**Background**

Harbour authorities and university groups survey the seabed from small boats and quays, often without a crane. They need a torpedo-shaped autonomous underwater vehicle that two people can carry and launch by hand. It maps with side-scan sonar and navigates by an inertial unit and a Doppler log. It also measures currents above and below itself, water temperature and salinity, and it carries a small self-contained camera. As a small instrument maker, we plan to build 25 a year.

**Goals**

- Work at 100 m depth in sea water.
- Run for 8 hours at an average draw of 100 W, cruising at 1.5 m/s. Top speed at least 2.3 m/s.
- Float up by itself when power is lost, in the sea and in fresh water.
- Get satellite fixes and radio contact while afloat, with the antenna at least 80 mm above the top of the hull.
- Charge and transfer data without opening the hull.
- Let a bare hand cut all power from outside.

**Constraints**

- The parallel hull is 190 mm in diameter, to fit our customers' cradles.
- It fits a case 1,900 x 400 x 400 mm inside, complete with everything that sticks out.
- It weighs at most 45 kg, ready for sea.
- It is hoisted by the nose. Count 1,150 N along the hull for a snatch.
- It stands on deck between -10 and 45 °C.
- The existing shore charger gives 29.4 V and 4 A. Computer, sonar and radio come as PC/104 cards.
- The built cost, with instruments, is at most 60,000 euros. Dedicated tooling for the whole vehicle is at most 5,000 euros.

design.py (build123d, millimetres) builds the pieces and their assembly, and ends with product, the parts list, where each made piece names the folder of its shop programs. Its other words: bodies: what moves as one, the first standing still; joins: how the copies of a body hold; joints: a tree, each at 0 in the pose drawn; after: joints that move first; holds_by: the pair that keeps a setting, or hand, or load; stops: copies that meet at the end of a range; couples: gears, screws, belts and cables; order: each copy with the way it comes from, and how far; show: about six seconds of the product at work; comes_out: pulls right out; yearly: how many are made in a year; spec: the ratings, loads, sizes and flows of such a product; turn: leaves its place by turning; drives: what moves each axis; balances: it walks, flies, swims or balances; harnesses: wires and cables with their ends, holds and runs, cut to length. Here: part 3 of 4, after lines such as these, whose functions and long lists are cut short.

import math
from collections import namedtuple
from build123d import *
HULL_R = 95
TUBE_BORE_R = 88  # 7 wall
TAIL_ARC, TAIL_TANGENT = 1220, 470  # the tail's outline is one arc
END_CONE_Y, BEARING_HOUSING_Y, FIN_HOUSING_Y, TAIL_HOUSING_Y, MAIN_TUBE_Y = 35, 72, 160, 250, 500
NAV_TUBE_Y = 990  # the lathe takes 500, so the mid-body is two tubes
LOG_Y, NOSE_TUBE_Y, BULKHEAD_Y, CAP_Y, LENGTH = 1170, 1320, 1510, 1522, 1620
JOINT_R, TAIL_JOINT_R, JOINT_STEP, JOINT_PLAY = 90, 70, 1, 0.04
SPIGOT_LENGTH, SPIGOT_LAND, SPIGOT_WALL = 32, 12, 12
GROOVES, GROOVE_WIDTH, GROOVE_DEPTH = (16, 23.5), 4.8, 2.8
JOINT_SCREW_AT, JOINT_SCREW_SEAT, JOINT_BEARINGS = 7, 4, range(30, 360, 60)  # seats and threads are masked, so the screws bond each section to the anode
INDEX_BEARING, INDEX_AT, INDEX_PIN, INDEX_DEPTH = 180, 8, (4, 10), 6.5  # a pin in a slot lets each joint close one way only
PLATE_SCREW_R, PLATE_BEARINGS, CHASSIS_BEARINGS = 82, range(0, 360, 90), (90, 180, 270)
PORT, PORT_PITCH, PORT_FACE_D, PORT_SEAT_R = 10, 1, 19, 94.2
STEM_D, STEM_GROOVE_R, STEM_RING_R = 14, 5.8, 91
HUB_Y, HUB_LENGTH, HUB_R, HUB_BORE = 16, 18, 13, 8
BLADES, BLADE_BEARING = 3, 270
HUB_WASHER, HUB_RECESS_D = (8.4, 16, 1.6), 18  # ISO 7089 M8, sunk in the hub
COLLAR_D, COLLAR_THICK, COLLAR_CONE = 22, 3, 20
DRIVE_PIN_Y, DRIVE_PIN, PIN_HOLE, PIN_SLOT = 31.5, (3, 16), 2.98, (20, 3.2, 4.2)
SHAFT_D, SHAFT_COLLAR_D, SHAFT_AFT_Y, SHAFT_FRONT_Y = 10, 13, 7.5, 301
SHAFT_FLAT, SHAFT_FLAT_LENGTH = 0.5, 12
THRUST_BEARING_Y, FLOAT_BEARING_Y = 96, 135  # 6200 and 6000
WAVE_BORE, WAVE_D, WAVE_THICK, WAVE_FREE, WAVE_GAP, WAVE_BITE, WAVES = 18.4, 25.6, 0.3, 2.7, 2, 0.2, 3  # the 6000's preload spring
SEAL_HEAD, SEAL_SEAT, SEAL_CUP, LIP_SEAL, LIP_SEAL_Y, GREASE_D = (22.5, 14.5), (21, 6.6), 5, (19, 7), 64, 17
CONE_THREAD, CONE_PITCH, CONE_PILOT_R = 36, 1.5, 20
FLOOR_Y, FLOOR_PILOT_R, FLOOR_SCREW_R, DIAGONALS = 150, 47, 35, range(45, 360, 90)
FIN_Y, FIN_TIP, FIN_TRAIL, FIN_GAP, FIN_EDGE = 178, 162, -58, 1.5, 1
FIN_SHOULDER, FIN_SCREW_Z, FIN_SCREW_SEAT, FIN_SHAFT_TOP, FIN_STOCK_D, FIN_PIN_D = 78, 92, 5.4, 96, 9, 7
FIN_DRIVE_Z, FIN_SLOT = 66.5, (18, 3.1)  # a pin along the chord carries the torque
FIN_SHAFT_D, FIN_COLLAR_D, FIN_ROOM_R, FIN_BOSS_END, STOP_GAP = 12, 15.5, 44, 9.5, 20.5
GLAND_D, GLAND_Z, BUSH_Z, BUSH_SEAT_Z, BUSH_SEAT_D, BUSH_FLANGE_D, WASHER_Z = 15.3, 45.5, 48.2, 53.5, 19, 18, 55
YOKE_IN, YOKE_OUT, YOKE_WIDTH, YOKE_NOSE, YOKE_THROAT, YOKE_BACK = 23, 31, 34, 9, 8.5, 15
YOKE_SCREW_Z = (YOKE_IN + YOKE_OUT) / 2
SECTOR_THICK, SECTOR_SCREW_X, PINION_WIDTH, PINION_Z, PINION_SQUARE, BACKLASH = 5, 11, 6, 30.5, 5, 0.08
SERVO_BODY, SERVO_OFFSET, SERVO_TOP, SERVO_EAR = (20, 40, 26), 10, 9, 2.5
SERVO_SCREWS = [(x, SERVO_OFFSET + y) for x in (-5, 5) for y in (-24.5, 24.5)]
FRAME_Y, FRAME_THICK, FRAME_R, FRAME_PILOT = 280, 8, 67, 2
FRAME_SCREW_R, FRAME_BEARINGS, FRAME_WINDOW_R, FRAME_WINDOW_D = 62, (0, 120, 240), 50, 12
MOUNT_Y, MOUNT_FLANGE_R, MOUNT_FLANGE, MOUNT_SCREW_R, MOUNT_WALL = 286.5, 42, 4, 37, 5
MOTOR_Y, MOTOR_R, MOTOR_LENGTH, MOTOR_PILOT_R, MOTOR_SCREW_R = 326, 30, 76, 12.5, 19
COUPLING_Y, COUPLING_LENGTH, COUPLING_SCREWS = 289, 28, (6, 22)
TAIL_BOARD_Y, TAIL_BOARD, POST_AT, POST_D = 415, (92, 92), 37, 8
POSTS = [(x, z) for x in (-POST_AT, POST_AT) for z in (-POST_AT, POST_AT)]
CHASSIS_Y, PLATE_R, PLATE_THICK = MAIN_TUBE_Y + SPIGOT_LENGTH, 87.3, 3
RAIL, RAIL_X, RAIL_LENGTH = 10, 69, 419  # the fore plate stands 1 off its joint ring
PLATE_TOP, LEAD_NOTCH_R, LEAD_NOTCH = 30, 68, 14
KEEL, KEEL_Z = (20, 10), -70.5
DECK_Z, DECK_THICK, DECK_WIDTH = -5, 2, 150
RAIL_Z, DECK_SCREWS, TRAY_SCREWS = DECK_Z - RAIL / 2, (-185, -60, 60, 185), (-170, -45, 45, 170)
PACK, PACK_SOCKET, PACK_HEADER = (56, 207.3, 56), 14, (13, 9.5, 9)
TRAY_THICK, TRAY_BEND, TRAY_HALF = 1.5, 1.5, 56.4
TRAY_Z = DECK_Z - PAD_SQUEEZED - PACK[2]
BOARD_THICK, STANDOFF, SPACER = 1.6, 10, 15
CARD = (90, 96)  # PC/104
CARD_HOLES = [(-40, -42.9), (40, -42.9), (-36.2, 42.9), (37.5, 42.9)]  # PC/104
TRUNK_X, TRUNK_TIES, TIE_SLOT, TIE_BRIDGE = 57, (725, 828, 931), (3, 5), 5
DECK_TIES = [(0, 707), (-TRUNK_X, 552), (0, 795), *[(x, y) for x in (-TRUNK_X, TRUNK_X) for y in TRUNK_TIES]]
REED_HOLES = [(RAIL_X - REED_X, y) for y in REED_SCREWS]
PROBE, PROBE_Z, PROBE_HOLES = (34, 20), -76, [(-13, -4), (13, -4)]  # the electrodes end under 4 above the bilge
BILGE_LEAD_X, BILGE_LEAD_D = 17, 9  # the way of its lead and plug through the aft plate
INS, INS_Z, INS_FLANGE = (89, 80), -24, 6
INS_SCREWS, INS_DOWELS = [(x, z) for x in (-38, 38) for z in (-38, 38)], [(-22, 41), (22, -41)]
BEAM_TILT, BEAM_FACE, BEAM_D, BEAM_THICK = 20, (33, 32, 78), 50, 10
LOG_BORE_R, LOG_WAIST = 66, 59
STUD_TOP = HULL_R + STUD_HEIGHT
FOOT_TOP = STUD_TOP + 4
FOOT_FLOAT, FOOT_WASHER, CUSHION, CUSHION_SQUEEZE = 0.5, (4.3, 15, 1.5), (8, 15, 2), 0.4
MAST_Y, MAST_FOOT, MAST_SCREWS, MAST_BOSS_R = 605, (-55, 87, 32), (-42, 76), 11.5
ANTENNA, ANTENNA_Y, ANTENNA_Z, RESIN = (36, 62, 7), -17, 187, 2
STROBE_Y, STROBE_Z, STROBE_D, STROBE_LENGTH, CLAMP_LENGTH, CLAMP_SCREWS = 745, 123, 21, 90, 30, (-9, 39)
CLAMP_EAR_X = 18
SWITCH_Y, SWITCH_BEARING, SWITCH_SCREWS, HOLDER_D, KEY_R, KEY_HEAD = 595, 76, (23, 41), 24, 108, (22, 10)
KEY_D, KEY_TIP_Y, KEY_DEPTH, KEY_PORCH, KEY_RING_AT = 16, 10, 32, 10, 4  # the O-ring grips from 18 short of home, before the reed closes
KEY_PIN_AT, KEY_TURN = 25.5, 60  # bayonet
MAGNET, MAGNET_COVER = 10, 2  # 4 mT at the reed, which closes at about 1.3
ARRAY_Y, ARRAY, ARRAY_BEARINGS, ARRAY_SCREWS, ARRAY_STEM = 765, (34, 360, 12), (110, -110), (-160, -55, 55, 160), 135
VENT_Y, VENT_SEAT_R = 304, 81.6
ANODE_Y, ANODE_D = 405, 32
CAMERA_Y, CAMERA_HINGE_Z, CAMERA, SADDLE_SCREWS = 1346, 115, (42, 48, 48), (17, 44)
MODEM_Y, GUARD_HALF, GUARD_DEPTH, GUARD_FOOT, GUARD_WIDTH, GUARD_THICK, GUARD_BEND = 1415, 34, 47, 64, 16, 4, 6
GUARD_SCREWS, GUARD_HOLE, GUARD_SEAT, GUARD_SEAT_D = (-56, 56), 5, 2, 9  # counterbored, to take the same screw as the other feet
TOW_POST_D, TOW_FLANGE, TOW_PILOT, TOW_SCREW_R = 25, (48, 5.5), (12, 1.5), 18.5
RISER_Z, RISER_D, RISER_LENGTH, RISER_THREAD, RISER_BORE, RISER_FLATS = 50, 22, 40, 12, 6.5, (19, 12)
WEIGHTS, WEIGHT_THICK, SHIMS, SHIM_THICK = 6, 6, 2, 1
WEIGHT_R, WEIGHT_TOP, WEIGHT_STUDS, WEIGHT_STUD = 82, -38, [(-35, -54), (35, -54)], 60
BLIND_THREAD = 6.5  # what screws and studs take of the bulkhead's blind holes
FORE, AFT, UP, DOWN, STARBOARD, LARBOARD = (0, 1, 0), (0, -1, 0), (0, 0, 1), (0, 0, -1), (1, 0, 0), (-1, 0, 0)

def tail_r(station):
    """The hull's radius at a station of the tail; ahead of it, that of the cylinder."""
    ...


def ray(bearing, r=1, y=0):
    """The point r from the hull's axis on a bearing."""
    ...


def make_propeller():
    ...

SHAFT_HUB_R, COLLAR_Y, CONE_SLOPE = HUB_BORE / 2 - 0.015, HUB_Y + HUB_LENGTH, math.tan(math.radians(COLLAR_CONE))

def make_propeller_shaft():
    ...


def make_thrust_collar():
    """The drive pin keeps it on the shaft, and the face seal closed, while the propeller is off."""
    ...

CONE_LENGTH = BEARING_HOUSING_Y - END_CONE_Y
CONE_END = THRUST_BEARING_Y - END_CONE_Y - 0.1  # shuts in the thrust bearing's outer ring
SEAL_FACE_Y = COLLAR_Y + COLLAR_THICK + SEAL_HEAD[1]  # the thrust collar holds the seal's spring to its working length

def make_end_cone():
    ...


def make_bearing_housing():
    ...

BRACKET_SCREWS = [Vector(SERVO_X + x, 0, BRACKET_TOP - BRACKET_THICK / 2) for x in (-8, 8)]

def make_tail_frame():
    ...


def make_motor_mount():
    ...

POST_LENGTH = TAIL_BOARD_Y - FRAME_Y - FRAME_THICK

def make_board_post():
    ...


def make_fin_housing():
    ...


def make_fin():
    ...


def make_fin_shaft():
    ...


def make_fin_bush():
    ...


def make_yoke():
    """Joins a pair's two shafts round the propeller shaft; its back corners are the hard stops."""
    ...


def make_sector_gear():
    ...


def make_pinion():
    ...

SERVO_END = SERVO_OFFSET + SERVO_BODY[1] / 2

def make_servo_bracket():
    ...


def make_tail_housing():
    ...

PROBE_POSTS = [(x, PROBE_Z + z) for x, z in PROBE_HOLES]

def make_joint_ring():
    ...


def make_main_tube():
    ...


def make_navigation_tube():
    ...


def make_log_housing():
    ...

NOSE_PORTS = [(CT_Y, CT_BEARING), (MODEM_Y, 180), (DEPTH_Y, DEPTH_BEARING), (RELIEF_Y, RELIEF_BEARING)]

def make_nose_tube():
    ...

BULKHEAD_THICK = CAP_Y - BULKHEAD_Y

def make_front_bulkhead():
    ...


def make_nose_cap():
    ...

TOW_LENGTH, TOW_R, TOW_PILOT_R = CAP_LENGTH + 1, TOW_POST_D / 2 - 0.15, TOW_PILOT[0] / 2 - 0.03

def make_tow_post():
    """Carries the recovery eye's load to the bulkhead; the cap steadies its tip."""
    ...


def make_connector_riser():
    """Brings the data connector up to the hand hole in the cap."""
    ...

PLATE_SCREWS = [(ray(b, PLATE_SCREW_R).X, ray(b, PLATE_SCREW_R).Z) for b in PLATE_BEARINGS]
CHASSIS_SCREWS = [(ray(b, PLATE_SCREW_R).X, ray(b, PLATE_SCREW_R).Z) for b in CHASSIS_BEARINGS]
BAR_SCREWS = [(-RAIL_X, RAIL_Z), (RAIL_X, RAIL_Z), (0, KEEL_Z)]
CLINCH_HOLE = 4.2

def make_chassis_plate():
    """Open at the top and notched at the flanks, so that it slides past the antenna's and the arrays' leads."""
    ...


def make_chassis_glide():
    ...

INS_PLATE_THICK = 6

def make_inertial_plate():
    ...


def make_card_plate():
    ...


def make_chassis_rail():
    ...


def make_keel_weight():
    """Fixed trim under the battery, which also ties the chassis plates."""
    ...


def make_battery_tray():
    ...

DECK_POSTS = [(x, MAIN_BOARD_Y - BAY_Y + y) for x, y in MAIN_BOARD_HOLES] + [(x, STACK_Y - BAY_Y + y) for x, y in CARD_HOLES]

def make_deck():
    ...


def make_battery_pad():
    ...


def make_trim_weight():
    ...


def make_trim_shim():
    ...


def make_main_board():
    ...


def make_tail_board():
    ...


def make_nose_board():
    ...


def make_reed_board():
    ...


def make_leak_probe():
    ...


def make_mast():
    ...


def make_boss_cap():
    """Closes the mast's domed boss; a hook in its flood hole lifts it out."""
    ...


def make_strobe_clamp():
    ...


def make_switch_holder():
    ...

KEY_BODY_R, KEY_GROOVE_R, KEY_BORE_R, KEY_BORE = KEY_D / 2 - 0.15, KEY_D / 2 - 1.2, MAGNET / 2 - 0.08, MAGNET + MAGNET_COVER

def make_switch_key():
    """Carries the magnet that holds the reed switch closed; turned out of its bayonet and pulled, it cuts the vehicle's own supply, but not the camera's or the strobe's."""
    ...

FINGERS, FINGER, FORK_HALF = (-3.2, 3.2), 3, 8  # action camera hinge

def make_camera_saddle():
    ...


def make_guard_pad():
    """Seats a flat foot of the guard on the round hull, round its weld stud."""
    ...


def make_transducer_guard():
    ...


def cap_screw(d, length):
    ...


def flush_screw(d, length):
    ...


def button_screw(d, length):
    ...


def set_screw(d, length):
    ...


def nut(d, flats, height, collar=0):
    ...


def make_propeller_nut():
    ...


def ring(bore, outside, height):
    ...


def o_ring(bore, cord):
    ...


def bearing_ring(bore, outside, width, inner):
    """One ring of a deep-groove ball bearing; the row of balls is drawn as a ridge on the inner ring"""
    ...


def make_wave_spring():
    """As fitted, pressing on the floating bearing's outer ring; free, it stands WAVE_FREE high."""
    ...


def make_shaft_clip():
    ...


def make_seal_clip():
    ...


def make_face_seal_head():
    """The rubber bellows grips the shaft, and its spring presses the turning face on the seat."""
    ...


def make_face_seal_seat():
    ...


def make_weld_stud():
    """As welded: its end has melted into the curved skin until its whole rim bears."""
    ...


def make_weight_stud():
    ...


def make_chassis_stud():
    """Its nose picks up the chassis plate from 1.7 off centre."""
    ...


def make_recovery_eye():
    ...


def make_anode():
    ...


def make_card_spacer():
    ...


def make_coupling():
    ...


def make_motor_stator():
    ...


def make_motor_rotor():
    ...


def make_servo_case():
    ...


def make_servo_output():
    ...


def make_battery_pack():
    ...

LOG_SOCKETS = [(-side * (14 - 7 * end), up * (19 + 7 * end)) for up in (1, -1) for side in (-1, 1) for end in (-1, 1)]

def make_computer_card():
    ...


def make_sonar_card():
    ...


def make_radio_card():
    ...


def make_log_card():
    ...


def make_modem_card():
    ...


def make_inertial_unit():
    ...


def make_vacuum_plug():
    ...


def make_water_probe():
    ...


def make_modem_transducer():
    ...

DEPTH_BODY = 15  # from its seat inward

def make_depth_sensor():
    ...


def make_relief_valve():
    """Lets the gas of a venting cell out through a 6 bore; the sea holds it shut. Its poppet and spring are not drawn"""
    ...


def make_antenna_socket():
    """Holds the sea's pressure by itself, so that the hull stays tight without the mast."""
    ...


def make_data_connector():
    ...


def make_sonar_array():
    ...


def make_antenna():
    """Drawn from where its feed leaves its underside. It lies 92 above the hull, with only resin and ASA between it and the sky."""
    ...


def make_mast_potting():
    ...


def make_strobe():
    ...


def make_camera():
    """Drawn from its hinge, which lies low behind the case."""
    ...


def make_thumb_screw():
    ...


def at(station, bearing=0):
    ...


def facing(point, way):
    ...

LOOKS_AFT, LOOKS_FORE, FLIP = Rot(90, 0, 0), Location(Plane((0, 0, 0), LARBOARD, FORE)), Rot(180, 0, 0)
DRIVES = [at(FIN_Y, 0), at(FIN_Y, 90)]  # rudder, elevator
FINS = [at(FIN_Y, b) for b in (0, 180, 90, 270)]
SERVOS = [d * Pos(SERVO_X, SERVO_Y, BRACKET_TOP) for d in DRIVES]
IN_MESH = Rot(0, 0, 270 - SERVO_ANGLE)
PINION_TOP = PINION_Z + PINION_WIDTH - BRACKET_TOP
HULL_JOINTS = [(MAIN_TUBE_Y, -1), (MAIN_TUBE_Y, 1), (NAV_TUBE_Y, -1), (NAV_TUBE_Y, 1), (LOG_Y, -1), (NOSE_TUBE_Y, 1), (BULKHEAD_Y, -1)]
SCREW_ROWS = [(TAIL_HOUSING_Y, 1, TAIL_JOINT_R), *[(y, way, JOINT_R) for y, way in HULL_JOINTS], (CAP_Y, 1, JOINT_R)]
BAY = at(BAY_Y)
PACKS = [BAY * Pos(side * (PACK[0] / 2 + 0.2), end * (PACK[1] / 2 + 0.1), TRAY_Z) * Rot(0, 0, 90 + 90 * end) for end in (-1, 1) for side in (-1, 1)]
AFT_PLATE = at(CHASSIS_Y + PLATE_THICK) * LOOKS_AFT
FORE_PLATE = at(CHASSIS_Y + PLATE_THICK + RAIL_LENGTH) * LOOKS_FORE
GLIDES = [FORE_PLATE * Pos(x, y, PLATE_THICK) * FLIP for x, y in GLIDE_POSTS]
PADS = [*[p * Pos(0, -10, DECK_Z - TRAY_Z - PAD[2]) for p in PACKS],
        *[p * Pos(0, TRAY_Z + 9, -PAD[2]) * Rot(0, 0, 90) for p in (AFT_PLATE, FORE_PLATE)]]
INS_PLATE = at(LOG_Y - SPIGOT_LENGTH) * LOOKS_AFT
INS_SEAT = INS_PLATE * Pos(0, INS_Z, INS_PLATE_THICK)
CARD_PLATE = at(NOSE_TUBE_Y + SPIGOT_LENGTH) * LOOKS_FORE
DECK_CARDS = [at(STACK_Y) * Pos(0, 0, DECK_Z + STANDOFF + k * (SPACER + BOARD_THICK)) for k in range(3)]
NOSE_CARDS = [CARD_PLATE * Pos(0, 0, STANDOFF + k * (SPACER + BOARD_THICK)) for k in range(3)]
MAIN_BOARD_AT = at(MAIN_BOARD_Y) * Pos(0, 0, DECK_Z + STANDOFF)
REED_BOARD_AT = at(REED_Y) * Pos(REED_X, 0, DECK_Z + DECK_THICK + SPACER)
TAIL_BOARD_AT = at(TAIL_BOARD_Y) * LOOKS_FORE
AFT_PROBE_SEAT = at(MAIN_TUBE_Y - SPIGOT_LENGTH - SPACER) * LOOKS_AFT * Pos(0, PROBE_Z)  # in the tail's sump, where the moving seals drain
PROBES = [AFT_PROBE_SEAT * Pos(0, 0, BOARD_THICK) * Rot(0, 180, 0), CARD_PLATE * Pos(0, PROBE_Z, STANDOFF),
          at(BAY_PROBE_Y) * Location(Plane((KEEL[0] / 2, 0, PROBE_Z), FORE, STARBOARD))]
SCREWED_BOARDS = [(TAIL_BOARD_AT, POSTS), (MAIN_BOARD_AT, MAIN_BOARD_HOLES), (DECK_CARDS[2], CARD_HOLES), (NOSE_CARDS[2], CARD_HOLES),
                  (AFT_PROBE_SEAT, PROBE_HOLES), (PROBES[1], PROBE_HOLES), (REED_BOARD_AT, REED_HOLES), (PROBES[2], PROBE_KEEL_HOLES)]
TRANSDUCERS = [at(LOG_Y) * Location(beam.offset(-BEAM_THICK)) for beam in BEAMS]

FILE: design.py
RISER = at(CAP_Y) * Pos(0, 0, RISER_Z) * LOOKS_FORE
PORTS = [at(VENT_Y) * Pos(0, 0, VENT_SEAT_R), *[at(y, b) * Pos(0, 0, PORT_SEAT_R) for y, b in (*NOSE_PORTS, (MAST_Y, 0))], RISER * Pos(0, 0, RISER_LENGTH)]
ARRAYS = [at(ARRAY_Y, b) for b in ARRAY_BEARINGS]
STEMS = [*[a * Pos(0, ARRAY_STEM, HULL_R) for a in ARRAYS], RISER]
SWITCH = at(SWITCH_Y, SWITCH_BEARING)
KEY = SWITCH * Pos(0, KEY_TIP_Y, KEY_R) * LOOKS_AFT
FEET = [(b, station + y) for b, station, screws in (
    (0, MAST_Y, MAST_SCREWS), (0, STROBE_Y, CLAMP_SCREWS), (SWITCH_BEARING, SWITCH_Y, SWITCH_SCREWS), *[(b, ARRAY_Y, ARRAY_SCREWS) for b in ARRAY_BEARINGS],
    (0, CAMERA_Y, SADDLE_SCREWS)) for y in screws]
STUDS = FEET + [(180, MODEM_Y + y) for y in GUARD_SCREWS]
ANODE = at(ANODE_Y, 180) * Pos(0, 0, tail_r(ANODE_Y)) * Rot(math.degrees(math.asin((TAIL_TANGENT - ANODE_Y) / TAIL_ARC)), 0, 0)
WEIGHT_FACE = at(CAP_Y + WEIGHTS * WEIGHT_THICK + SHIMS * SHIM_THICK) * LOOKS_FORE
CLAMP_EAR = at(STROBE_Y) * Pos(CLAMP_EAR_X, CLAMP_LENGTH / 2, STROBE_Z)
CAMERA_HINGE = at(CAMERA_Y) * Pos(0, 0, CAMERA_HINGE_Z)
GUARD = at(MODEM_Y) * Pos(0, 0, -STUD_TOP - GUARD_DEPTH) * Rot(0, 0, 90)

if __name__ == "__main__":
    fin, fin_shaft, fin_bush, yoke, sector, pinion = make_fin(), make_fin_shaft(), make_fin_bush(), make_yoke(), make_sector_gear(), make_pinion()
    bracket, servo, output, post = make_servo_bracket(), make_servo_case(), make_servo_output(), make_board_post()
    joint_ring, plate, rail, pack, pad = make_joint_ring(), make_chassis_plate(), make_chassis_rail(), make_battery_pack(), make_battery_pad()
    weight, probe, array, spacer, guard_pad = make_trim_weight(), make_leak_probe(), make_sonar_array(), make_card_spacer(), make_guard_pad()
    m3x20, m4x12, m4x16, m3x8, m4x8 = cap_screw(3, 20), cap_screw(4, 12), cap_screw(4, 16), button_screw(3, 8), button_screw(4, 8)
    flush_m4, flush_m3, standoff, hull_ring = flush_screw(4, 10), flush_screw(3, 12), ring(3, CLINCH_HOLE, STANDOFF), o_ring(172, 3.53)
    stud, shim, glide = make_weld_stud(), make_trim_shim(), make_chassis_glide()
    cushion, foot_washer = ring(*CUSHION), ring(*FOOT_WASHER)
    assembly = Compound(children=[
        at(MAIN_TUBE_Y) * make_main_tube(),  # Main tube-1
        at(END_CONE_Y) * make_end_cone(),  # End cone-1
        at(BEARING_HOUSING_Y) * make_bearing_housing(),  # Bearing housing-1
        at(FIN_HOUSING_Y) * make_fin_housing(),  # Fin housing-1
        at(TAIL_HOUSING_Y) * make_tail_housing(),  # Tail housing-1
        *[at(y) * joint_ring for y in (MAIN_TUBE_Y, NAV_TUBE_Y)],  # Joint ring
        at(NAV_TUBE_Y) * make_navigation_tube(),  # Navigation tube-1
        at(LOG_Y) * make_log_housing(),  # Log housing-1
        at(NOSE_TUBE_Y) * make_nose_tube(),  # Nose tube-1
        at(BULKHEAD_Y) * make_front_bulkhead(),  # Front bulkhead-1
        at(CAP_Y) * make_nose_cap(),  # Nose cap-1
        *[at(y + way * (g + GROOVE_WIDTH / 2)) * LOOKS_FORE * hull_ring for y, way in HULL_JOINTS for g in GROOVES],  # Hull O-ring
        *[at(TAIL_HOUSING_Y + g + GROOVE_WIDTH / 2) * LOOKS_FORE * o_ring(132, 3.53) for g in GROOVES],  # Tail O-ring
        *[at(y + way * JOINT_SCREW_AT, b) * Pos(0, 0, r + JOINT_SCREW_SEAT) * flush_m4 for y, way, r in SCREW_ROWS for b in JOINT_BEARINGS],  # Hull screw
        *[at(y + way * INDEX_AT, INDEX_BEARING) * Pos(0, 0, r - INDEX_DEPTH) * ring(0, *INDEX_PIN) for y, way, r in SCREW_ROWS],  # Index pin
        *[at(y, b) * Pos(0, 0, HULL_R) * stud for b, y in STUDS],  # Weld stud
        at(FLOOR_Y + 4.35) * LOOKS_FORE * o_ring(90, 2),  # Floor O-ring-1
        at(BEARING_HOUSING_Y + 4.35) * LOOKS_FORE * o_ring(36, 2),  # Cone O-ring-1
        *[at(FIN_Y - STOP_GAP) * facing(ray(b, FLOOR_SCREW_R), FORE) * m4x16 for b in DIAGONALS],  # Floor screw

        at(HUB_Y, BLADE_BEARING) * make_propeller(),  # Propeller-1
        at(0) * make_propeller_shaft(),  # Propeller shaft-1
        at(HUB_Y) * LOOKS_AFT * make_propeller_nut(),  # Propeller nut-1
        at(DRIVE_PIN_Y) * facing((-DRIVE_PIN[1] / 2, 0, 0), STARBOARD) * ring(0, *DRIVE_PIN),  # Drive pin-1
        at(HUB_Y) * LOOKS_FORE * ring(*HUB_WASHER),  # Propeller washer-1
        at(COLLAR_Y) * make_thrust_collar(),  # Thrust collar-1
        at(COLLAR_Y + COLLAR_THICK) * LOOKS_FORE * make_face_seal_head(),  # Face seal head-1

        at(SEAL_FACE_Y) * LOOKS_FORE * make_face_seal_seat(),  # Face seal seat-1
        at(LIP_SEAL_Y) * LOOKS_FORE * ring(SHAFT_D - 0.2, LIP_SEAL[0] + 0.1, LIP_SEAL[1]),  # Shaft seal-1
        at(LIP_SEAL_Y + LIP_SEAL[1]) * LOOKS_FORE * make_seal_clip(),  # Seal clip-1
        at(THRUST_BEARING_Y) * LOOKS_AFT * make_shaft_clip(),  # Shaft clip-1
        at(THRUST_BEARING_Y) * LOOKS_FORE * bearing_ring(10, 30, 9, inner=True),  # Fixed bearing inner ring-1
        at(THRUST_BEARING_Y) * LOOKS_FORE * bearing_ring(10, 30, 9, inner=False),  # Fixed bearing outer ring-1
        at(FLOAT_BEARING_Y) * LOOKS_FORE * bearing_ring(10, 26, 8, inner=True),  # Floating bearing inner ring-1
        at(FLOAT_BEARING_Y) * LOOKS_FORE * bearing_ring(10, 26, 8, inner=False),  # Floating bearing outer ring-1
        at(FLOAT_BEARING_Y + 8 - WAVE_BITE) * LOOKS_FORE * make_wave_spring(),  # Wave spring-1
        at(COUPLING_Y) * make_coupling(),  # Coupling-1
        *[at(COUPLING_Y + y) * Pos(0, 0, r - SHAFT_FLAT + 8) * set_screw(4, 8) for y, r in zip(COUPLING_SCREWS, (5, 4))],  # Coupling screw
        at(FRAME_Y) * make_tail_frame(),  # Tail frame-1
        *[at(FRAME_Y + FRAME_THICK) * facing(ray(b, FRAME_SCREW_R), FORE) * m4x12 for b in FRAME_BEARINGS],  # Frame screw
        at(MOUNT_Y) * make_motor_mount(),  # Motor mount-1
        *[at(MOUNT_Y + MOUNT_FLANGE) * facing(ray(b, MOUNT_SCREW_R), FORE) * m4x12 for b in PLATE_BEARINGS],  # Mount screw
        at(MOTOR_Y) * make_motor_stator(),  # Motor stator-1
        at(MOTOR_Y) * make_motor_rotor(),  # Motor rotor-1
        *[at(MOTOR_Y - MOUNT_WALL) * facing(ray(b, MOTOR_SCREW_R), AFT) * m4x12 for b in DIAGONALS],  # Motor screw
        *[TAIL_BOARD_AT * Pos(x, y, -POST_LENGTH) * post for x, y in POSTS],  # Board post
        *[at(FRAME_Y) * facing((x, 0, z), AFT) * m4x16 for x, z in POSTS],  # Post screw
        TAIL_BOARD_AT * make_tail_board(),  # Tail board-1

        FINS[0] * fin,  # Upper fin-1
        *[f * fin for f in FINS[1:]],  # Fin
        *[f * fin_shaft for f in FINS],  # Fin shaft
        *[f * facing((0, -DRIVE_PIN[1] / 2, FIN_DRIVE_Z), FORE) * ring(0, *DRIVE_PIN) for f in FINS],  # Fin pin
        *[f * facing((-FIN_SCREW_SEAT, 0, FIN_SCREW_Z), LARBOARD) * flush_screw(3, 8) for f in FINS],  # Fin screw
        *[f * Pos(0, 0, BUSH_Z) * fin_bush for f in FINS],  # Fin bush
        *[f * Pos(0, 0, WASHER_Z) * ring(FIN_SHAFT_D + 0.2, BUSH_FLANGE_D, 1) for f in FINS],  # Thrust washer
        *[f * Pos(0, 0, (GLAND_Z + BUSH_Z) / 2) * o_ring(11.6, 2) for f in FINS],  # Fin O-ring
        *[d * Rot(0, 0, a) * yoke for d, a in zip(DRIVES, (0, 180))],  # Yoke
        *[f * facing((0, YOKE_NOSE, YOKE_SCREW_Z), FORE) * m3x20 for f in FINS[:2]],  # Rudder yoke screw
        *[f * facing((0, YOKE_BACK, YOKE_SCREW_Z), FORE) * m3x20 for f in FINS[2:]],  # Elevator yoke screw
        *[d * Pos(0, 0, YOKE_OUT) * sector for d in DRIVES],  # Sector gear
        *[d * Pos(x, 0, YOKE_OUT + SECTOR_THICK) * flush_m3 for d in DRIVES for x in (-SECTOR_SCREW_X, SECTOR_SCREW_X)],  # Sector screw
        *[s * bracket for s in SERVOS],  # Servo bracket
        *[at(MOUNT_Y - 0.1, b) * facing(p, FORE) * flush_m3 for b in (0, 90) for p in BRACKET_SCREWS],  # Bracket screw
        *[s * servo for s in SERVOS],  # Servo case
        *[s * IN_MESH * output for s in SERVOS],  # Servo output
        *[s * Pos(x, y, SERVO_EAR) * m3x8 for s in SERVOS for x, y in SERVO_SCREWS],  # Servo screw
        *[s * Pos(0, 0, PINION_TOP - PINION_WIDTH) * IN_MESH * pinion for s in SERVOS],  # Pinion
        *[s * Pos(0, 0, PINION_TOP) * ring(3.2, 7, 0.5) for s in SERVOS],  # Pinion washer
        *[s * Pos(0, 0, PINION_TOP + 0.5) * m3x8 for s in SERVOS],  # Pinion screw

        *[p * plate for p in (AFT_PLATE, FORE_PLATE)],  # Chassis plate
        *[AFT_PLATE * Pos(x, y) * FLIP * m4x12 for x, y in CHASSIS_SCREWS],  # Chassis screw
        *[g * standoff for g in GLIDES],  # Glide standoff
        *[g * Pos(0, 0, PLATE_THICK) * glide for g in GLIDES],  # Chassis glide
        *[g * Pos(0, 0, STANDOFF) * m3x8 for g in GLIDES],  # Glide screw
        *[BAY * Pos(x, 0, RAIL_Z) * rail for x in (-RAIL_X, RAIL_X)],  # Chassis rail
        BAY * Pos(0, 0, KEEL_Z) * make_keel_weight(),  # Keel weight-1
        *[p * Pos(x, z, PLATE_THICK) * m4x12 for p in (AFT_PLATE, FORE_PLATE) for x, z in BAR_SCREWS],  # Rail screw
        *[at(NAV_TUBE_Y - SPIGOT_LENGTH) * facing(ray(b, PLATE_SCREW_R), AFT) * make_chassis_stud() for b in CHASSIS_BEARINGS],  # Chassis stud
        BAY * Pos(0, 0, TRAY_Z) * make_battery_tray(),  # Battery tray-1
        *[BAY * Pos(x, y, DECK_Z - RAIL - TRAY_THICK) * FLIP * m3x8 for x in (-RAIL_X, RAIL_X) for y in TRAY_SCREWS],  # Tray screw
        *[p * pack for p in PACKS],  # Battery pack
        *[p * pad for p in PADS],  # Battery pad
        BAY * Pos(0, 0, DECK_Z) * make_deck(),  # Deck-1
        *[BAY * Pos(x, y, DECK_Z + DECK_THICK) * m3x8 for x in (-RAIL_X, RAIL_X) for y in DECK_SCREWS],  # Deck screw
        *[BAY * Pos(x, y, DECK_Z) * standoff for x, y in DECK_POSTS],  # Deck standoff
        *[CARD_PLATE * Pos(x, y) * standoff for x, y in PROBE_POSTS + CARD_HOLES],  # Plate standoff
        MAIN_BOARD_AT * make_main_board(),  # Main board-1
        DECK_CARDS[0] * make_computer_card(),  # Computer card-1
        DECK_CARDS[1] * make_sonar_card(),  # Sonar card-1
        DECK_CARDS[2] * make_radio_card(),  # Radio card-1
        *[c * Pos(x, y, BOARD_THICK) * spacer for c in DECK_CARDS[:2] + NOSE_CARDS[:2] for x, y in CARD_HOLES],  # Card spacer
        REED_BOARD_AT * make_reed_board(),  # Reed board-1
        *[REED_BOARD_AT * Pos(x, y, -SPACER) * spacer for x, y in REED_HOLES],  # Reed spacer
        *[p * probe for p in PROBES],  # Leak probe
        *[AFT_PROBE_SEAT * Pos(x, y, -SPACER) * spacer for x, y in PROBE_HOLES],  # Probe spacer
        *[b * Pos(x, y, BOARD_THICK) * m3x8 for b, holes in SCREWED_BOARDS for x, y in holes],  # Board screw

        INS_PLATE * make_inertial_plate(),  # Inertial plate-1
        *[INS_PLATE * Pos(x, y, INS_PLATE_THICK) * m4x12 for x, y in PLATE_SCREWS],  # Inertial plate screw
        INS_SEAT * make_inertial_unit(),  # Inertial unit-1
        *[INS_SEAT * Pos(x, y, -INS_PLATE_THICK) * ring(0, 3, 10) for x, y in INS_DOWELS],  # Dowel
        *[INS_SEAT * Pos(x, y, INS_FLANGE) * m4x12 for x, y in INS_SCREWS],  # Inertial unit screw
        *[t * ring(0, BEAM_D - 0.2, BEAM_THICK) for t in TRANSDUCERS],  # Log transducer
        CARD_PLATE * make_card_plate(),  # Card plate-1
        *[CARD_PLATE * Pos(x, y, PLATE_THICK) * m4x12 for x, y in PLATE_SCREWS],  # Card plate screw
        NOSE_CARDS[0] * make_log_card(),  # Log card-1
        NOSE_CARDS[1] * make_modem_card(),  # Modem card-1
        NOSE_CARDS[2] * make_nose_board(),  # Nose board-1

        PORTS[0] * make_vacuum_plug(),  # Vacuum plug-1
        PORTS[1] * make_water_probe(),  # Water probe-1
        PORTS[2] * make_modem_transducer(),  # Modem transducer-1
        PORTS[3] * make_depth_sensor(),  # Depth sensor-1
        PORTS[4] * make_relief_valve(),  # Relief valve-1
        PORTS[5] * make_antenna_socket(),  # Antenna socket-1
        PORTS[6] * make_data_connector(),  # Data connector-1
        RISER * make_connector_riser(),  # Connector riser-1
        RISER * Pos(0, 0, -BULKHEAD_THICK) * FLIP * nut(RISER_THREAD, 18, 6),  # Riser nut-1
        at(CAP_Y) * make_tow_post(),  # Tow post-1
        *[at(CAP_Y + TOW_FLANGE[1]) * facing(ray(b, TOW_SCREW_R), FORE) * m4x12 for b in DIAGONALS],  # Tow post screw
        at(CAP_Y + TOW_LENGTH) * LOOKS_FORE * Rot(0, 0, 90) * make_recovery_eye(),  # Recovery eye-1
        *[p * Pos(0, 0, 0.57) * o_ring(12, 1.5) for p in PORTS],  # Port O-ring
        at(MAST_Y) * make_mast(),  # Mast-1
        at(MAST_Y) * Pos(0, 0, ANTENNA_Z) * make_antenna(),  # Antenna-1
        at(MAST_Y) * make_mast_potting(),  # Mast potting-1
        *[a * array for a in ARRAYS],  # Sonar array
        *[s * Pos(0, 0, STEM_RING_R - HULL_R) * o_ring(11.3, 1.5) for s in STEMS],  # Stem O-ring
        *[at(y, b) * Pos(0, 0, STUD_TOP - CUSHION[2]) * cushion for b, y in FEET],  # Foot cushion
        *[at(y, b) * Pos(0, 0, STUD_TOP) * foot_washer for b, y in FEET],  # Foot washer
        *[at(y, b) * Pos(0, 0, STUD_TOP + FOOT_WASHER[2]) * m4x8 for b, y in FEET],  # Foot screw
        at(MAST_Y + MAST_SCREWS[0]) * make_boss_cap(),  # Boss cap-1
        at(STROBE_Y) * make_strobe_clamp(),  # Strobe clamp-1
        at(STROBE_Y + 3) * Pos(0, 0, STROBE_Z) * LOOKS_FORE * make_strobe(),  # Strobe-1
        CLAMP_EAR * Pos(0, 0, 6) * cap_screw(3, 16),  # Clamp screw-1
        CLAMP_EAR * Pos(0, 0, -6) * FLIP * nut(3, 5.5, 2.4),  # Clamp nut-1
        SWITCH * make_switch_holder(),  # Switch holder-1
        KEY * make_switch_key(),  # Switch key-1
        KEY * Pos(0, 0, MAGNET_COVER) * ring(0, MAGNET, MAGNET),  # Switch magnet-1
        KEY * ring(0, 2 * KEY_BORE_R, MAGNET_COVER),  # Key potting-1
        KEY * Pos(0, 0, KEY_RING_AT) * o_ring(13.5, 1.5),  # Key O-ring-1
        KEY * facing((0, HOLDER_D / 2, KEY_PIN_AT), AFT) * ring(0, *DRIVE_PIN),  # Key pin-1
        at(CAMERA_Y) * make_camera_saddle(),  # Camera saddle-1
        CAMERA_HINGE * make_camera(),  # Camera-1
        CAMERA_HINGE * facing((-FORK_HALF, 0, 0), LARBOARD) * make_thumb_screw(),  # Thumb screw-1
        CAMERA_HINGE * facing((FORK_HALF, 0, 0), STARBOARD) * nut(5, 8, 4.7),  # Camera nut-1
        GUARD * make_transducer_guard(),  # Transducer guard-1
        *[GUARD * Pos(x, 0, GUARD_DEPTH - GUARD_SEAT) * FLIP * m4x8 for x in GUARD_SCREWS],  # Guard screw
        *[at(MODEM_Y + y, 180) * guard_pad for y in GUARD_SCREWS],  # Guard pad
        *[at(CAP_Y - BLIND_THREAD + WEIGHT_STUD) * LOOKS_FORE * Pos(x, y) * make_weight_stud() for x, y in WEIGHT_STUDS],  # Weight stud
        *[at(CAP_Y + k * SHIM_THICK) * LOOKS_FORE * shim for k in range(SHIMS)],  # Trim shim
        *[at(CAP_Y + SHIMS * SHIM_THICK + k * WEIGHT_THICK) * LOOKS_FORE * weight for k in range(WEIGHTS)],  # Trim weight
        *[WEIGHT_FACE * Pos(x, y) * ring(5.3, 10, 1) for x, y in WEIGHT_STUDS],  # Weight washer
        *[WEIGHT_FACE * Pos(x, y, 1) * nut(5, 8, 4.7, 1.5) for x, y in WEIGHT_STUDS],  # Weight nut
        ANODE * stud,  # Anode stud-1
        ANODE * Pos(0, 0, -HULL_R) * make_anode(),  # Anode-1
        ANODE * Pos(0, 0, FOOT_TOP - HULL_R) * flush_m4,  # Anode screw-1
    ])


# ======== Wiring
# Supplies
#   VBUS  20 to 29 V, 9 A at most: four packs, each through a 10 A fuse and a 20 A diode that bear it alone, then the main board's transistor, which the key's reed turns on
#   VTAIL VBUS behind the drive switch and 10 A, by the tail cable and lead: the motor's bridge (7 A; 10 A in a phase at peak torque) and the tail
#         board's converter. The switch is off unless the computer feeds the watchdog, and always while the shore lead is live
#   VNOSE VBUS behind 2 A, by the chassis and nose cables: log card, modem card, water probe and depth sensor, each behind 0.5 A on the nose board
#   VINS  VBUS behind 1 A, by the inertial cable: the inertial unit, 0.35 A
#   +12V  the tail board's converter, 3 A: both servos and the gate drivers; from it 5 V, 0.1 A, for the controller and the Hall sensors
#   +5V   the main board's converter, 3 A, by the computer cable: the computer, and by its stacking bus the sonar and radio cards
#   SHORE 29.4 V, 4 A from the charger: data connector, 5 A fuse, nose and chassis cables; one diode feeds the main transistor, so that the
#         computer runs on flat packs, and a second transistor, which the computer must hold on, feeds a 20 A diode to each pack
#   The camera and the strobe have cells and hand switches of their own, and no lead
# Drives and sensors
#   Propeller motor: the tail board's three half bridges, by the motor leads; its Hall sensors by the Hall leads
#   Rudder and elevator servos: their own drivers, with pulses from the tail board by the servo leads
#   Log transducers, modem transducer, sonar arrays and antenna: their cards, each by its own lead
#   Each pack's voltage and thermistor, the charger's voltage and the hull's inside pressure: read by the main board; any of them stops a charge or a dive
#   Leak probes: 5 V through 1 megohm, read by the main board; tail board, cards and instruments share one RS-485 pair, A and B
def spot(x, station, z, bearing=0):
    return list((at(station, bearing) * Pos(x, 0, z)).position)


def point_on(place, *point):
    return list((place * Pos(*point)).position)


def header(board, ref, **more):
    return {"board": board, "ref": ref, **more}


def terminal(copy, by, place, point, **ways):
    """A bought unit's socket or lead; its point and its ways (out, row, exit) are in the unit's own frame."""
    return {"on": copy, "by": by, "at": point_on(place, *point),
            **{key: list((place * Pos(*way)).position - place.position) for key, way in ways.items()}}


def tie(copy, point, **more):
    return {"tie": copy, "at": point, "along": FORE, **more}


def tape(copy, station, r, bearing, way=FORE, **more):
    return {"by": "tape", "on": copy, "at": spot(0, station, r, bearing), "along": way, **more}


POWER_COLOURS = {"GND": "black", "U": "yellow", "V": "green", "W": "blue", "CHARGE": "orange", "SHORE": "orange", "PING": "red"}
SIGNAL_COLOURS = ("yellow", "white", "green", "blue", "grey", "brown", "violet", "orange")


def wires(a, b, nets, size, amps):
    """Wires from pin to like pin; supplies and phases carry the amps. A second size, after a comma, is that of the signals."""
    rows = []
    for pin, (net, colour) in enumerate(zip(nets.split(), SIGNAL_COLOURS), 1):
        power = POWER_COLOURS.get(net, "red" if net.startswith(("+", "V", "PACK")) else None)
        rows.append([net, f"{a}.{pin}", f"{b}.{pin}", f"{size.split(', ')[0 if power else -1]} {power or colour}", amps if power else 0.02])
    return rows


def link(name, after, a, way, b, nets, size="AWG26 PTFE", amps=0.2, holds=None, cover="twisted"):
    """A harness with two ends."""
    return {"name": name, "after": after, "ends": {"a": a, "b": b}, "holds": holds or {},
            "runs": [{"via": ["a", *way, "b"], "cover": cover}], "wires": wires("a", "b", nets, size, amps)}


def coax(name, after, a, way, b, d, holds=None):
    return {"name": name, "after": after, "ends": {"a": a, "b": b}, "holds": holds or {}, "runs": [["a", *way, "b"]],
            "cables": [{"kind": "coax", "d": d, "from": "a", "to": "b", "amps": 0.1}]}


def network(a, b, pins):
    cores = zip(("TXP", "TXN", "RXP", "RXN"), pins, "1234", ("white", "orange", "grey", "green"))
    return {"kind": "4x0.14 twisted pair data cable", "d": 3.4, "from": a, "to": b, "cores": [[*core, 0.02] for core in cores]}


def parting(name, other, out):
    """One side of a plug pair at which the forward module or the tail comes off the mid-body; the slack lets the joint open 160 for two hands."""
    by, point, row, after = {"trunk": ("Micro-Fit 2x3", (56, NAV_TUBE_Y + 80, 10), STARBOARD, "@log"),
                             "network": ("Micro-Fit 2x2", (14, NAV_TUBE_Y + 80, 38), STARBOARD, "@log"),
                             "tail": ("Mini-Fit 2x3", (-10, MAIN_TUBE_Y - 5, -28), FORE, "@tail")}[name]
    return {name: {"by": by, "at": spot(*point), "out": out, "row": row, "mates": f"{other}.{name}", "after": after}}


def tail_wires(power, data):
    """The drives' supply and their bus share one plug pair."""
    rows = wires(power, "tail", "GND VTAIL", "AWG16 silicone", 8) + wires(data, "tail", "GND A B ENABLE", "AWG24 PTFE", 0.02)
    return [[net, start, f"tail.{pin}", *rest] for pin, (net, start, end, *rest) in enumerate(rows, 1)]


TRUNK_NETS = "VNOSE A LEAK GND B CHARGE"
MAIN, TAIL, NOSE = "Main board-1", "Tail board-1", "Nose board-1"
DECK_TOP, RING_BORE_R = DECK_Z + DECK_THICK, JOINT_R - SPIGOT_WALL
LEAD_Y = MOTOR_LENGTH - 10
HARNESSES = [
    link("Motor leads", "Board screw-4", terminal("Motor stator-1", "lead", at(MOTOR_Y), (0, LEAD_Y, MOTOR_R), out=UP, row=LARBOARD),
         [110, spot(0, 402, 56), spot(1, 436, 62), spot(2, 448, 50)], header(TAIL, "J2"), "U V W", "AWG18 silicone", 7),
    link("Hall leads", "Board screw-4", terminal("Motor stator-1", "lead", at(MOTOR_Y), (-MOTOR_R, LEAD_Y, 0), out=LARBOARD, row=UP),
         [95, spot(-54, 402, 0), spot(-60, 428, 1), spot(-50, 439, 2)], header(TAIL, "J3"), "+5V GND HALL1 HALL2 HALL3", amps=0.03),
    *[link(f"{name} servo lead", "Board screw-4",
           terminal(f"Servo case-{k}", "lead", SERVOS[k - 1], (0, SERVO_END, -13), out=FORE, row=UP),
           [140, spot(22, 264, 4, b), spot(44, 269, 0, b), spot(FRAME_WINDOW_R, FRAME_Y, 0, b), spot(FRAME_WINDOW_R, 296, 0, b), "post",
            128, spot(56, 408, -14, b), spot(59, 430, -5, b), spot(50, 440, -2, b)], header(TAIL, ref, keyed="labels"), f"GND +12V {name.upper()}", "AWG22 PTFE", 0.5,
           {"post": tie(f"Board post-{post}", spot(POST_AT + 6.6, 352, -POST_AT, b))}, "sleeve")
      for k, name, b, ref, post in ((1, "Rudder", 0, "J5", 1), (2, "Elevator", 90, "J6", 3))],
    {"name": "Tail lead", "after": "Board screw-4",
     "ends": {"power": header(TAIL, "J1"), "data": header(TAIL, "J4"), **parting("tail", "Tail cable", STARBOARD)},
     "holds": {"post": tie("Board post-4", spot(-POST_AT, 398, POST_AT + 7.3)), "side": tie("Board post-2", spot(POST_AT, 398, POST_AT + 5.7))},
     "runs": [{"via": via, "cover": "twisted"} for via in (
         ["power", 165, spot(-54, 452, 22), spot(-68, 430, 23), spot(-66, 388, 27), spot(-52, 370, 36), "post"],
         ["data", 70, spot(48, 436, 28), spot(51, 418, 41), "side"], ["side", 115, spot(22, 372, 46), spot(-22, 372, 46), "post"],
         ["post", 220, spot(-38, 418, 53), spot(-36, 458, 54), spot(-2, 484, 44), spot(26, 493, 12), spot(26, 495, -18), "tail"])],
     "wires": tail_wires("power", "data")},
    {"name": "Tail cable", "after": "Board screw-14",
     "ends": {"feed": header(MAIN, "J5"), "bus": header(MAIN, "J6"), **parting("tail", "Tail lead", LARBOARD)},
     "holds": {"deck": tie("Deck-1", spot(*DECK_TIES[1], DECK_TOP + 3.3)), "ring": tape("Joint ring-1", 500, RING_BORE_R - 3.3, -66, AFT)},
     "runs": [{"via": ["feed", 80, spot(-42, 574, 42), spot(-55, 565, 15), "deck"], "cover": "twisted"},
              {"via": ["bus", 75, spot(-30, 566, 26), "deck"], "cover": "twisted"},
              {"via": ["deck", 67, spot(-58, 537, 13), "ring"], "cover": "sleeve"},  # over the aft plate's cut edge
              {"via": ["ring", 105, spot(-66, 476, 10), spot(-54, 484, -22), "tail"], "cover": "twisted"}],
     "wires": tail_wires("feed", "bus")},
    link("Aft leak lead", "Board screw-14", header(MAIN, "J7"),
         [70, spot(22, 566, 30), "sill", 90, spot(42, 510, -24), "ring", 120, spot(40, 462, -42), spot(15, 478, -42), spot(2, 480, -64)],
         header("Leak probe-1", "J1"), "LEAK GND", amps=0.02,
         holds={"sill": {"by": "tape", "on": "Chassis plate-1", "at": point_on(AFT_PLATE, 22, 5.2, PLATE_THICK / 2), "along": AFT},
                "ring": tape("Joint ring-1", 485, RING_BORE_R - 1, 130, AFT)}),
    link("Bay leak lead", "Board screw-14", header(MAIN, "J13"),
         [70, spot(34, 566, 30), "sill", 135, spot(32, 518, -12), spot(20, 516, -60), spot(BILGE_LEAD_X, CHASSIS_Y, KEEL_Z), "aft", 141, "middle", 141, "fore",
          75, spot(20, 875, KEEL_Z), spot(30, 897, KEEL_Z)], header("Leak probe-3", "J1"), "LEAK GND", amps=0.02,
         holds={"sill": {"by": "tape", "on": "Chassis plate-1", "at": point_on(AFT_PLATE, 34, 5.6, PLATE_THICK / 2), "along": AFT},
                **{name: {"by": "tape", "on": "Keel weight-1", "at": spot(KEEL[0] / 2 + 1.6, y, KEEL_Z), "along": FORE}
                   for name, y in (("aft", 570), ("middle", 710), ("fore", 850))}}, cover="sleeve"),
    *[link(f"Pack lead {j}", "Board screw-14",
           {**terminal(f"Battery pack-{k}", "JST VH 3", PACKS[k - 1], (0, PACK[1] / 2 - PACK_SOCKET, PACK[2] + PACK_HEADER[2]), out=UP,
                       row=STARBOARD if k < 3 else LARBOARD), "keyed": "labels"},
           [length, spot(x, y, z)], header(MAIN, f"J{j}", keyed="labels"), f"TEMP{j} GND PACK{j}", "AWG16 silicone, AWG22 silicone", 9)
      for j, k, length, x, y, z in ((1, 3, 125, -43, 718, 50), (2, 1, 90, -22, 705, 44), (3, 2, 90, 21, 705, 44), (4, 4, 125, 42, 718, 50))],
    {"name": "Computer cable", "after": "Board screw-14",
     "ends": {"feed": header(MAIN, "J10"), "bus": header(MAIN, "J11"),
              "power": terminal("Computer card-1", "JST XH 2", DECK_CARDS[0], (22, -CARD[1] / 2, 5.1), out=AFT, row=STARBOARD),
              "data": terminal("Computer card-1", "JST PH 8", DECK_CARDS[0], (-6, -CARD[1] / 2, 4.6), out=AFT, row=STARBOARD)},
     "holds": {name: tie("Deck-1", spot(*DECK_TIES[k], DECK_TOP + 2)) for name, k in (("deck", 0), ("stack", 2))},
     "runs": [["feed", 140, spot(-44, 622, 32), spot(-4, 670, 22), spot(0, 691, 12), "deck"],
              ["bus", 110, spot(18, 634, 28), spot(2, 670, 20), spot(0, 691, 12), "deck"],
              {"via": ["deck", 90, spot(0, 751, 8), "stack"], "cover": "sleeve"},  # over the cut edges of the deck's window
              ["stack", 64, "power"], ["stack", 58, "data"]],
     "wires": wires("feed", "power", "+5V GND", "AWG22 PTFE", 1.6) + wires("bus", "data", "GND TX RX DE SDA SCL KICK PERMIT", "AWG26 PTFE", 0.02)},
    link("Reed lead", "Board screw-14", header(MAIN, "J12", keyed="labels"), [50, spot(50, 598, 30), spot(62, 598, 36)],
         header("Reed board-1", "J1", keyed="labels"), "REED GND", amps=0.02),
    link("Inertial cable", "Board screw-14", header(MAIN, "J9"),
         [115, spot(-55, 642, 30), spot(-57, 692, 15), "aft", 105, "middle", 105, "fore",
          365, spot(-56, 956, 12), spot(-62, 1020, 0), spot(-55, 1038, -45), spot(0, 1025, -62), spot(28, 998, -38), spot(5, 998, -5)],
         terminal("Inertial unit-1", "JST XH 4", INS_SEAT, (0, 28, INS[1] + 4), out=UP, row=STARBOARD), "VINS GND A B", "AWG24 PTFE", 0.35,
         {name: tie("Deck-1", spot(-TRUNK_X, y, DECK_TOP + 1.4)) for name, y in zip(("aft", "middle", "fore"), TRUNK_TIES)}),
    {"name": "Chassis cable", "after": "Board screw-14",
     "ends": {"main": header(MAIN, "J8"), **parting("trunk", "Nose cable", AFT)},
     "holds": {**{name: tie("Deck-1", spot(TRUNK_X, y, DECK_TOP + 2.2)) for name, y in zip(("aft", "middle", "fore"), TRUNK_TIES)},
               "sill": {"by": "tape", "on": "Chassis plate-2", "at": point_on(FORE_PLATE, -38, 7.3, PLATE_THICK / 2), "along": FORE}},
     "runs": [{"via": ["main", 125, spot(55, 646, 42), spot(57, 692, 17), "aft", 105, "middle", 105, "fore", 35, "sill", 112, "trunk"], "cover": "twisted"}],
     "wires": wires("main", "trunk", TRUNK_NETS, "AWG20 PTFE", 4)},
    {"name": "Network lead", "after": "Board screw-14",
     "ends": {"computer": terminal("Computer card-1", "RJ45", DECK_CARDS[0], (16, CARD[1] / 2, 8.3), out=FORE, row=STARBOARD),
              **parting("network", "Nose cable", AFT)},
     "runs": [["computer", 100, "network"]], "cables": [network("computer", "network", "1236")]},

    {"name": "Nose cable", "after": "Inertial plate screw-4",
     "ends": {**parting("trunk", "Chassis cable", FORE), **parting("network", "Network lead", FORE),
              "nose": header(NOSE, "J1"), "relay": header(NOSE, "J8", keyed="labels")},
     "holds": {"arch": {"by": "glue", "on": "Inertial plate-1", "at": point_on(INS_PLATE, 50, 31.3, INS_PLATE_THICK / 2), "along": FORE},
               "plate": {"by": "glue", "on": "Card plate-1", "at": point_on(CARD_PLATE, -65.7, 16, PLATE_THICK / 2), "along": FORE}},
     "runs": [{"via": ["trunk", 245, spot(60, 1108, -10), spot(68, 1088, -36), spot(73, 1058, -10), spot(68, 1068, 30), "arch"], "cover": "twisted"},
              ["network", 255, spot(-2, 1110, 40), spot(-32, 1090, 48), spot(-10, 1058, 62), spot(30, 1072, 58), "arch"],
              {"via": ["arch", 228, spot(52, 1245, 24), "plate"], "cover": "braid"},
              {"via": ["plate", 115, spot(64, 1410, 8), spot(50, 1432, 10), "nose"], "cover": "twisted"},
              ["plate", 125, spot(70, 1405, 25), spot(54, 1430, 27), "relay"]],
     "wires": wires("trunk", "nose", TRUNK_NETS, "AWG20 PTFE", 4), "cables": [network("network", "relay", "1234")]},
    coax("Antenna lead", "Foot screw-14", terminal("Antenna socket-1", "lead", PORTS[5], (0, 0, -7), out=DOWN),
         [125, spot(0, 622, 72), "aft", 137, "fore", 185, spot(0, 945, 74), spot(-6, 972, 71), spot(-6, 984, 58)],
         {**terminal("Radio card-1", "SMA", DECK_CARDS[2], (0, CARD[1] / 2, 5.6), out=FORE), "after": "Hull screw-18", "fitted_in_place": True}, 1.8,
         {name: tape("Main tube-1", y, TUBE_BORE_R - 1, 0) for name, y in (("aft", 715), ("fore", 850))}),
    *[coax(f"Array lead {k}", "Foot screw-14", terminal(f"Sonar array-{k}", "lead", ARRAYS[k - 1], (0, ARRAY_STEM, TUBE_BORE_R), out=DOWN),
           [65, spot(0, 918, 73, side * ARRAY_BEARINGS[0]), "notch", 140, spot(side * 66, 982, -10), spot(side * 58, 996, 26), spot(side * 34, 986, 34)],
           {**terminal("Sonar card-1", "SMA", DECK_CARDS[1], (socket_x, CARD[1] / 2, 5.6), out=FORE), "after": "Hull screw-18", "keyed": "labels"}, 1.8,
           {"notch": tape("Chassis plate-2", FORE_PLATE.position.Y + PLATE_THICK / 2, LEAD_NOTCH_R + 1, side * ARRAY_BEARINGS[0], after="Hull screw-18")})
      for k, side, socket_x in ((1, 1, 24), (2, -1, -22))],
    *[coax(f"Beam lead {k}", "Card plate screw-4", terminal(f"Log transducer-{k}", "lead", place, (0, 0, 0), out=DOWN),
           [115 if k % 2 else 150, point_on(place, 0, 0, -24), *(["wall", 145] if k % 2 else []), point_on(NOSE_CARDS[0], math.copysign(14, x), y, -30)],
           {**terminal("Log card-1", "U.FL", NOSE_CARDS[0], (x, y, -1.3), out=DOWN, exit=(math.copysign(1, x * (14 - abs(x))), 0, 0)), "keyed": "labels"}, 1.13,
           {"wall": tape("Log housing-1", 1270, LOG_BORE_R - 0.7, math.copysign(45 if y > 0 else 135, x))} if k % 2 else {})
      for k, (place, (x, y)) in enumerate(zip(TRANSDUCERS, LOG_SOCKETS), 1)],
    *[link(f"{name} link", "Board screw-18", header(NOSE, ref, keyed="labels"),
           [length, point_on(NOSE_CARDS[2], 47, y, 22), point_on(NOSE_CARDS[2], 62, y, 4)],
           {**terminal(f"{name} card-1", plug, place, (CARD[0] / 2, y, z), out=STARBOARD, row=FORE), "keyed": "labels"}, f"V{name.upper()} GND A B")
      for name, ref, plug, place, y, z, length in (("Log", "J2", "JST PH 4", NOSE_CARDS[0], 18, 4.6, 90),  # two series, so that these neighbours can't be swapped
                                                   ("Modem", "J3", "JST XA 4", NOSE_CARDS[1], -18, 5.1, 75))],
    link("Fore leak lead", "Board screw-18", header("Leak probe-2", "J1"), [80, spot(2, 1405, -68), spot(5, 1420, -54)], header(NOSE, "J7"), "LEAK GND", amps=0.02),
    link("Ping link", "Board screw-18", header(NOSE, "J10"), [85, spot(-26, 1420, -50), spot(-24, 1402, -68), spot(-22, 1386, -66)],
         terminal("Modem card-1", "JST XH 2", NOSE_CARDS[1], (22, -CARD[1] / 2, 5.1), out=AFT, row=STARBOARD), "PING GND", "AWG24 PTFE", 0.5),
    link("Modem lead", "Modem transducer-1", terminal("Modem transducer-1", "lead", PORTS[2], (0, 0, -7), out=DOWN, row=STARBOARD),
         [80, spot(-5, 1425, -70), spot(-11, 1432, -48)], header(NOSE, "J11", after="Hull screw-42", fitted_in_place=True), "PING GND", "AWG24 PTFE", 0.5),
    link("Water probe lead", "Water probe-1", terminal("Water probe-1", "lead", PORTS[1], (0, 0, -7), out=DOWN, row=STARBOARD),
         [95, spot(-53, 1388, 52), spot(-36, 1420, 44)],
         header(NOSE, "J4", after="Hull screw-42", fitted_in_place=True, keyed="labels"), "VPROBE GND A B", amps=0.02),
    link("Depth sensor lead", "Depth sensor-1", terminal("Depth sensor-1", "lead", PORTS[3], (0, 0, -DEPTH_BODY), out=DOWN, row=STARBOARD),
         [95, spot(48, 1444, 40), spot(20, 1438, 42)],
         header(NOSE, "J5", after="Hull screw-42", fitted_in_place=True, keyed="labels"), "VDEPTH GND A B", amps=0.02),
    {"name": "Shore lead", "after": "Data connector-1",
     "ends": {"shore": terminal("Data connector-1", "lead", PORTS[6], (0, 0, -12), out=DOWN, row=STARBOARD),
              "charge": header(NOSE, "J6", fitted_in_place=True), "relay": header(NOSE, "J9", fitted_in_place=True, keyed="labels")},
     "holds": {"fork": {"at": spot(0, 1488, RISER_Z), "along": AFT}},
     "runs": [["shore", 62, "fork"],
              {"via": ["fork", 270, spot(-42, 1470, 25), spot(-42, 1462, -38), spot(5, 1455, -64), spot(42, 1442, -42), "charge"], "cover": "twisted"},
              ["fork", 280, spot(48, 1470, 22), spot(25, 1462, -30), spot(-25, 1450, -18), spot(-15, 1440, 18), "relay"]],
     "wires": wires("shore", "charge", "GND SHORE", "AWG20 PTFE", 4), "cables": [network("shore", "relay", "3456")]},
]


# ======== Product
def copies(name, first, last=None):
    """copies("Pin", 3) is Pin-1 to Pin-3; copies("Pin", 3, 4) is Pin-3 and Pin-4."""
    return [f"{name}-{k}" for k in (range(first, last + 1) if last else range(1, first + 1))]


def made(name, material, finish, **more):
    return {name: {"folder": name.lower().replace(" ", "_"), "material": material, "finish": finish, **more}}


def unit(name, grams, finish, material=None, **more):
    return {"bought": name, "grams": grams, "finish": finish, **({"material": material} if material else {}), **more}


def thread(male, d, pitch, start, end):
    return {"male": male, "d": d, "pitch": pitch, "from": list(start), "to": list(end)}


def put(names, way=None, travel=30, **more):
    return {"put": [names] if isinstance(names, str) else names, **({"from": list(way), "travel": travel} if way is not None else {}), **more}


def group(name, *steps):
    return {"group": name, "steps": list(steps)}


def stretch(names):
    """O-rings are opened over the land and let into their grooves."""
    return put(names, in_place="opened")


def fasten(first, last, way):
    """The cushions, washers and screws of one fitting's foot."""
    return [put(copies(f"Foot {name}", first, last), way) for name in ("cushion", "washer", "screw")]


def screw_row(row):
    return [put(f"Hull screw-{len(JOINT_BEARINGS) * row + k + 1}", ray(b), 15) for k, b in enumerate(JOINT_BEARINGS)]


ALLOY, SHEET, STAINLESS, ACETAL = "aluminium 6061-T6", "aluminium 5052-H32", "stainless steel 316", "acetal (POM)"
BLACK, ORANGE = "#17171d paint", "#f8400f paint"
HULL_BLACK, TEAL = "#15161e anodised aluminium", "#22a7b3 anodised aluminium"
PORT_THREAD = {length: [thread(True, PORT, PORT_PITCH, (0, 0, 0), (0, 0, -length))] for length in (7, 12)}
MOTOR = "brushless DC motor 24 V 150 W, 0.6 N m at 2400 rpm, 60 x 76, with Hall sensors as encoder"
FACE_SEAL = "mechanical face seal for a 10 shaft, silicon carbide faces, FKM bellows and cup, 16 bar, 10 m/s"
SERVO = "low-profile brushless servo 12 V 6 W, 200:1 gearhead, 0.5 N m rated, 1.1 N m peak, absolute encoder on the output"
SCREWS = {  # two lengths of one head and thread differ by 4 at least
    "ISO10642 M3x8": ["Fin screw"], "ISO10642 M3x12": ["Sector screw", "Bracket screw"], "ISO10642 M4x10": ["Anode screw"],
    "ISO4762 M4x12": ["Frame screw", "Mount screw", "Motor screw", "Chassis screw", "Rail screw", "Card plate screw", "Inertial plate screw",
                      "Inertial unit screw", "Tow post screw"],
    "ISO4762 M4x16": ["Floor screw", "Post screw"], "ISO4762 M3x16": ["Clamp screw"], "ISO4762 M3x20": ["Rudder yoke screw", "Elevator yoke screw"],
    "ISO7380 M3x8": ["Servo screw", "Pinion screw", "Tray screw", "Deck screw", "Board screw", "Glide screw"],
    "ISO7380 M4x8": ["Foot screw", "Guard screw"], "ISO4026 M4x8": ["Coupling screw"]}
LOCK = "with nylon patch lock"  # an adhesive lock would crack the ASA pieces
STRENGTH = {"ISO4762 M4x12": ", class A4-70"}  # the tow post needs it; the whole size is ordered so, lest a weaker screw get in there
FASTENERS = {
    **{f"{size} {LOCK}{STRENGTH.get(size, '')}": names for size, names in SCREWS.items()}, "DIN1587 M8 with thread lock": ["Propeller nut"],
    "ISO4032 M3": ["Clamp nut"], "ISO4032 M5": ["Camera nut"], "ISO7089 M3": ["Pinion washer"], "ISO7089 M5": ["Weight washer"], "ISO7089 M8": ["Propeller washer"],
    "ROD M5x60 with thread lock": ["Weight stud"], "ISO7040 M5": ["Weight nut"], "ISO4035 M12 with thread lock": ["Riser nut"],
    "ISO2338 3x16": ["Drive pin", "Fin pin", "Key pin"], "ISO2338 3x10": ["Dowel"], "ISO2338 4x10": ["Index pin"],
    "STANDOFF M3x10": ["Deck standoff", "Plate standoff", "Glide standoff"]}  # self-clinching; the heads, which sink flush into the sheet, are left off
# The hull's rings are AS568-261 and -251, stretched 0.8 and 2 % on their grooves' roots
O_RINGS = {"Hull": "171.04x3.53", "Tail": "129.77x3.53", "Floor": "90x2", "Cone": "36x2", "Fin": "11.6x2", "Port": "12x1.5", "Stem": "11.3x1.5", "Key": "13.5x1.5"}

PIECES = {
    **{k: v for name in ("Main tube", "Fin housing", "Tail housing", "Navigation tube", "Nose tube", "Front bulkhead", "Propeller", "Tow post")
       for k, v in made(name, ALLOY, HULL_BLACK).items()},
    **made("End cone", ALLOY, HULL_BLACK,
           threads=[thread(True, CONE_THREAD, CONE_PITCH, (0, CONE_END, 0), (0, CONE_LENGTH + 13, 0))]),
    **made("Bearing housing", ALLOY, HULL_BLACK,
           threads=[thread(False, CONE_THREAD, CONE_PITCH, (0, 10, 0), (0, THRUST_BEARING_Y - 3 - BEARING_HOUSING_Y, 0))]),
